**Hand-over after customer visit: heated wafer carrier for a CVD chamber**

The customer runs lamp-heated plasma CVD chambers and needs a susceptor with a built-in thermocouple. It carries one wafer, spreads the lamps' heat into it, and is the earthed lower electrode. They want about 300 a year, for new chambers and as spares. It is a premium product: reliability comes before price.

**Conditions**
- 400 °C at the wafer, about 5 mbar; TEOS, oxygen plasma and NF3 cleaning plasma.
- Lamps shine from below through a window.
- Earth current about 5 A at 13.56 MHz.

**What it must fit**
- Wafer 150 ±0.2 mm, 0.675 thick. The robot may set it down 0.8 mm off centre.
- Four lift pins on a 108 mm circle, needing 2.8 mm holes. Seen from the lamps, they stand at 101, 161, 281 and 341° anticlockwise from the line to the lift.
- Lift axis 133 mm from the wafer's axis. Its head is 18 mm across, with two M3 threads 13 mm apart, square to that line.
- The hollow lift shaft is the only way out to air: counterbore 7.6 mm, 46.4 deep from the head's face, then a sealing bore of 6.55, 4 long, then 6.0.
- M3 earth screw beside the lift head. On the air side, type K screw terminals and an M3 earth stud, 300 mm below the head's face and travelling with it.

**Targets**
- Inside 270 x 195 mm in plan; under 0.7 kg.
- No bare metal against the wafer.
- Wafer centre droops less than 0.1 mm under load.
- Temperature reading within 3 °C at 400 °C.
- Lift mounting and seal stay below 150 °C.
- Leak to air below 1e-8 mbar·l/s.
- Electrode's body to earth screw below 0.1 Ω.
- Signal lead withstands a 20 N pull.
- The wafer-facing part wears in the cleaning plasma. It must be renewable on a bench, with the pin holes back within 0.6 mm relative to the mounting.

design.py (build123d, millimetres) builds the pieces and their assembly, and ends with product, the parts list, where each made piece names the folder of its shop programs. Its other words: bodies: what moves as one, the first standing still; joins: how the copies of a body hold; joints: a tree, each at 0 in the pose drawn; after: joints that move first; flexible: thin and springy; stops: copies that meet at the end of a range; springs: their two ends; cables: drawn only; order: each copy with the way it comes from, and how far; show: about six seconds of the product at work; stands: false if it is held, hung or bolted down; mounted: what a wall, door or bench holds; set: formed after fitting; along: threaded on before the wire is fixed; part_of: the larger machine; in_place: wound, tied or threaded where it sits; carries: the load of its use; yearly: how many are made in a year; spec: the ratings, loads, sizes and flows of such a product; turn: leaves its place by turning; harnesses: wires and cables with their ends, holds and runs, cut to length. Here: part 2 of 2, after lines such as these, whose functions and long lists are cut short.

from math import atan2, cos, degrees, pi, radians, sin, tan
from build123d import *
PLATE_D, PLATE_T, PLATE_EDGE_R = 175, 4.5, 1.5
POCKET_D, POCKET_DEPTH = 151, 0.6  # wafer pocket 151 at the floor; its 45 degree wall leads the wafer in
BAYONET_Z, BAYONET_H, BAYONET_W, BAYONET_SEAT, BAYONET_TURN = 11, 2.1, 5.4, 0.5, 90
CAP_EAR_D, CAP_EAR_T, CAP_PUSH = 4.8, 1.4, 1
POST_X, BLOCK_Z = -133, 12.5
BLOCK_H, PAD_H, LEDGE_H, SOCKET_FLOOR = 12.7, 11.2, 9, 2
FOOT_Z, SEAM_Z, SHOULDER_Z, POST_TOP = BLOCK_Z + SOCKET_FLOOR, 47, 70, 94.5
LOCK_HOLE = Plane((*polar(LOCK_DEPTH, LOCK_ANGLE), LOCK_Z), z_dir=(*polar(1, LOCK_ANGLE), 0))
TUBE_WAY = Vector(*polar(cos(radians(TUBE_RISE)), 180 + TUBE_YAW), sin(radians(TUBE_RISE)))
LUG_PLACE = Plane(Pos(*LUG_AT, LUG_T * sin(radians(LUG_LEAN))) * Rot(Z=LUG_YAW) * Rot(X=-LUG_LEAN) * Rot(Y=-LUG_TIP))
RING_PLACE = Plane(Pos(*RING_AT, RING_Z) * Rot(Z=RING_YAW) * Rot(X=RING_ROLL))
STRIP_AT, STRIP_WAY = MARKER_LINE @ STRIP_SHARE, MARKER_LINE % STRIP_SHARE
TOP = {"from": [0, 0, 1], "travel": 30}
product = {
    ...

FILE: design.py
    "order": [
        {"put": ["Wafer plate-1"]},
        {"put": ["Disc dowel-1"], **TOP},
        {"put": ["Backing disc-1"], **TOP},
        {"put": ["Collar-1"], **TOP},
        {"group": "ground", "steps": [
            {"put": ["Grounding tube-1"]},
            {"put": ["Ferrule-1"], "from": list(TUBE_WAY), "travel": 10},
            {"put": ["Ground rope-1"], "from": list(TUBE_WAY), "travel": 8},
            {"put": ["Ground lug-1"], "from": list(LUG_PLACE.x_dir), "travel": 10}]},
        {"put": ["@ground"], **TOP},
        {"group": "sensor", "steps": [
            {"put": ["Thermocouple-1"]},
            {"put": ["Post foot-1", "Insulating tube-1"], "along": "Thermocouple-1"},  # from the tip, before the sheath is bent
            {"put": ["Tip spring-1"], "from": [0, 0, -1], "travel": 15},
            {"put": ["Tip collar-1"], "from": [0, 0, -1], "travel": 10},
            {"put": ["Post head-1"], "from": [0, 0, 1], "travel": 40},  # down the lead
            {"put": ["O-ring-1"], **TOP},
            {"put": ["Spring contact-1"], **TOP},
            {"put": ["Potting-1"], "in_place": "poured"},
            # The lead's end is made off last, as neither sleeves nor ring pass the head's bore
            {"put": ["Marker sleeve-1"], "from": list(STRIP_WAY), "travel": 60},
            {"put": ["Terminal sleeve-1"], "from": list(RING_PLACE.x_dir), "travel": 20},  # pushed back for the crimp, then shrunk over the barrel
            {"put": ["Ring terminal-1"], "from": list(RING_PLACE.x_dir), "travel": 10}]},
        {"put": ["@sensor"], **TOP},
        {"put": ["Arm-1"], **TOP},
        {"put": ["Hub spring-1", "Hub spring-2"], **TOP},
        {"put": ["Hub screw-1", "Hub screw-2"], **TOP},
        {"put": ["Cap spring-1"], **TOP},
        {"put": ["Hub cap-1"], "turn": {"at": [0, 0, 0], "axis": [0, 0, -1], "angle": BAYONET_TURN}, **TOP},  # turned while it is held pushed in
        {"group": "mount", "steps": [
            {"put": ["Mount block-1"]},
            {"put": ["Root dowel-1", "Root dowel-2"], **TOP}]},
        {"put": ["@mount"], "from": [0, 0, -1], "travel": 12},
        {"put": [f"Spring washer-{n}" for n in (1, 2, 3, 4)], **TOP},
        {"put": [f"Root screw-{n}" for n in (1, 2, 3, 4)], **TOP},
        {"put": ["Set screw-1"], "from": list(LOCK_HOLE.z_dir), "travel": 15},
    ],
    "show": [{"move": {"cap.slide": CAP_PUSH}, "seconds": 1}, {"move": {"cap.turn": BAYONET_TURN}, "seconds": 2},
             {"move": {"cap.turn": 0}, "seconds": 2}, {"move": {"cap.slide": 0}, "seconds": 1}],
    "carries": [{"on": ["Wafer plate-1"], "newtons": 12, "way": [0, 0, 1]}],
    "stands": False,
    "mounted": ["Mount block-1"],
    "spec": {
        # The heat is the plate's in service, when the lead and its sleeves hang outside the chamber
        "wafer": 150, "mbar": 5, "range_c": [20, 400], "hot": {"Wafer plate-1": 400}, "grams": 585, "size": [245, PLATE_D, None],
        "mates": [["Wafer plate-1", "wafer pocket 150", [0, 0, POCKET_DEPTH], [0, 0, -1]],
                  ["Mount block-1", "lift head, two M3 bolts", [POST_X, 0, BLOCK_Z + PAD_H], [0, 0, 1]],
                  ["Post head-1", "lift shaft socket", [POST_X, 0, SHOULDER_Z], [0, 0, 1]],
                  ["Ground lug-1", "chamber earth screw"]],
        "vacuum": ["Post foot-1", "Post head-1"],
        "wetted": ["Wafer plate-1", "Disc dowel-1", "Backing disc-1", "Collar-1", "Arm-1", "Hub cap-1", "Cap spring-1", "Mount block-1", "Set screw-1", "Post foot-1", "Post head-1", "O-ring-1",
                   "Thermocouple-1", "Insulating tube-1", "Tip collar-1", "Tip spring-1", "Grounding tube-1", "Ferrule-1", "Ground rope-1", "Ground lug-1",
                   *[f"{name}-{n}" for name, count in (("Hub screw", 2), ("Hub spring", 2), ("Root dowel", 2), ("Root screw", 4), ("Spring washer", 4)) for n in range(1, count + 1)]],
        "meets": ["TEOS", "O2 plasma", "NF3 plasma"],
    },
}
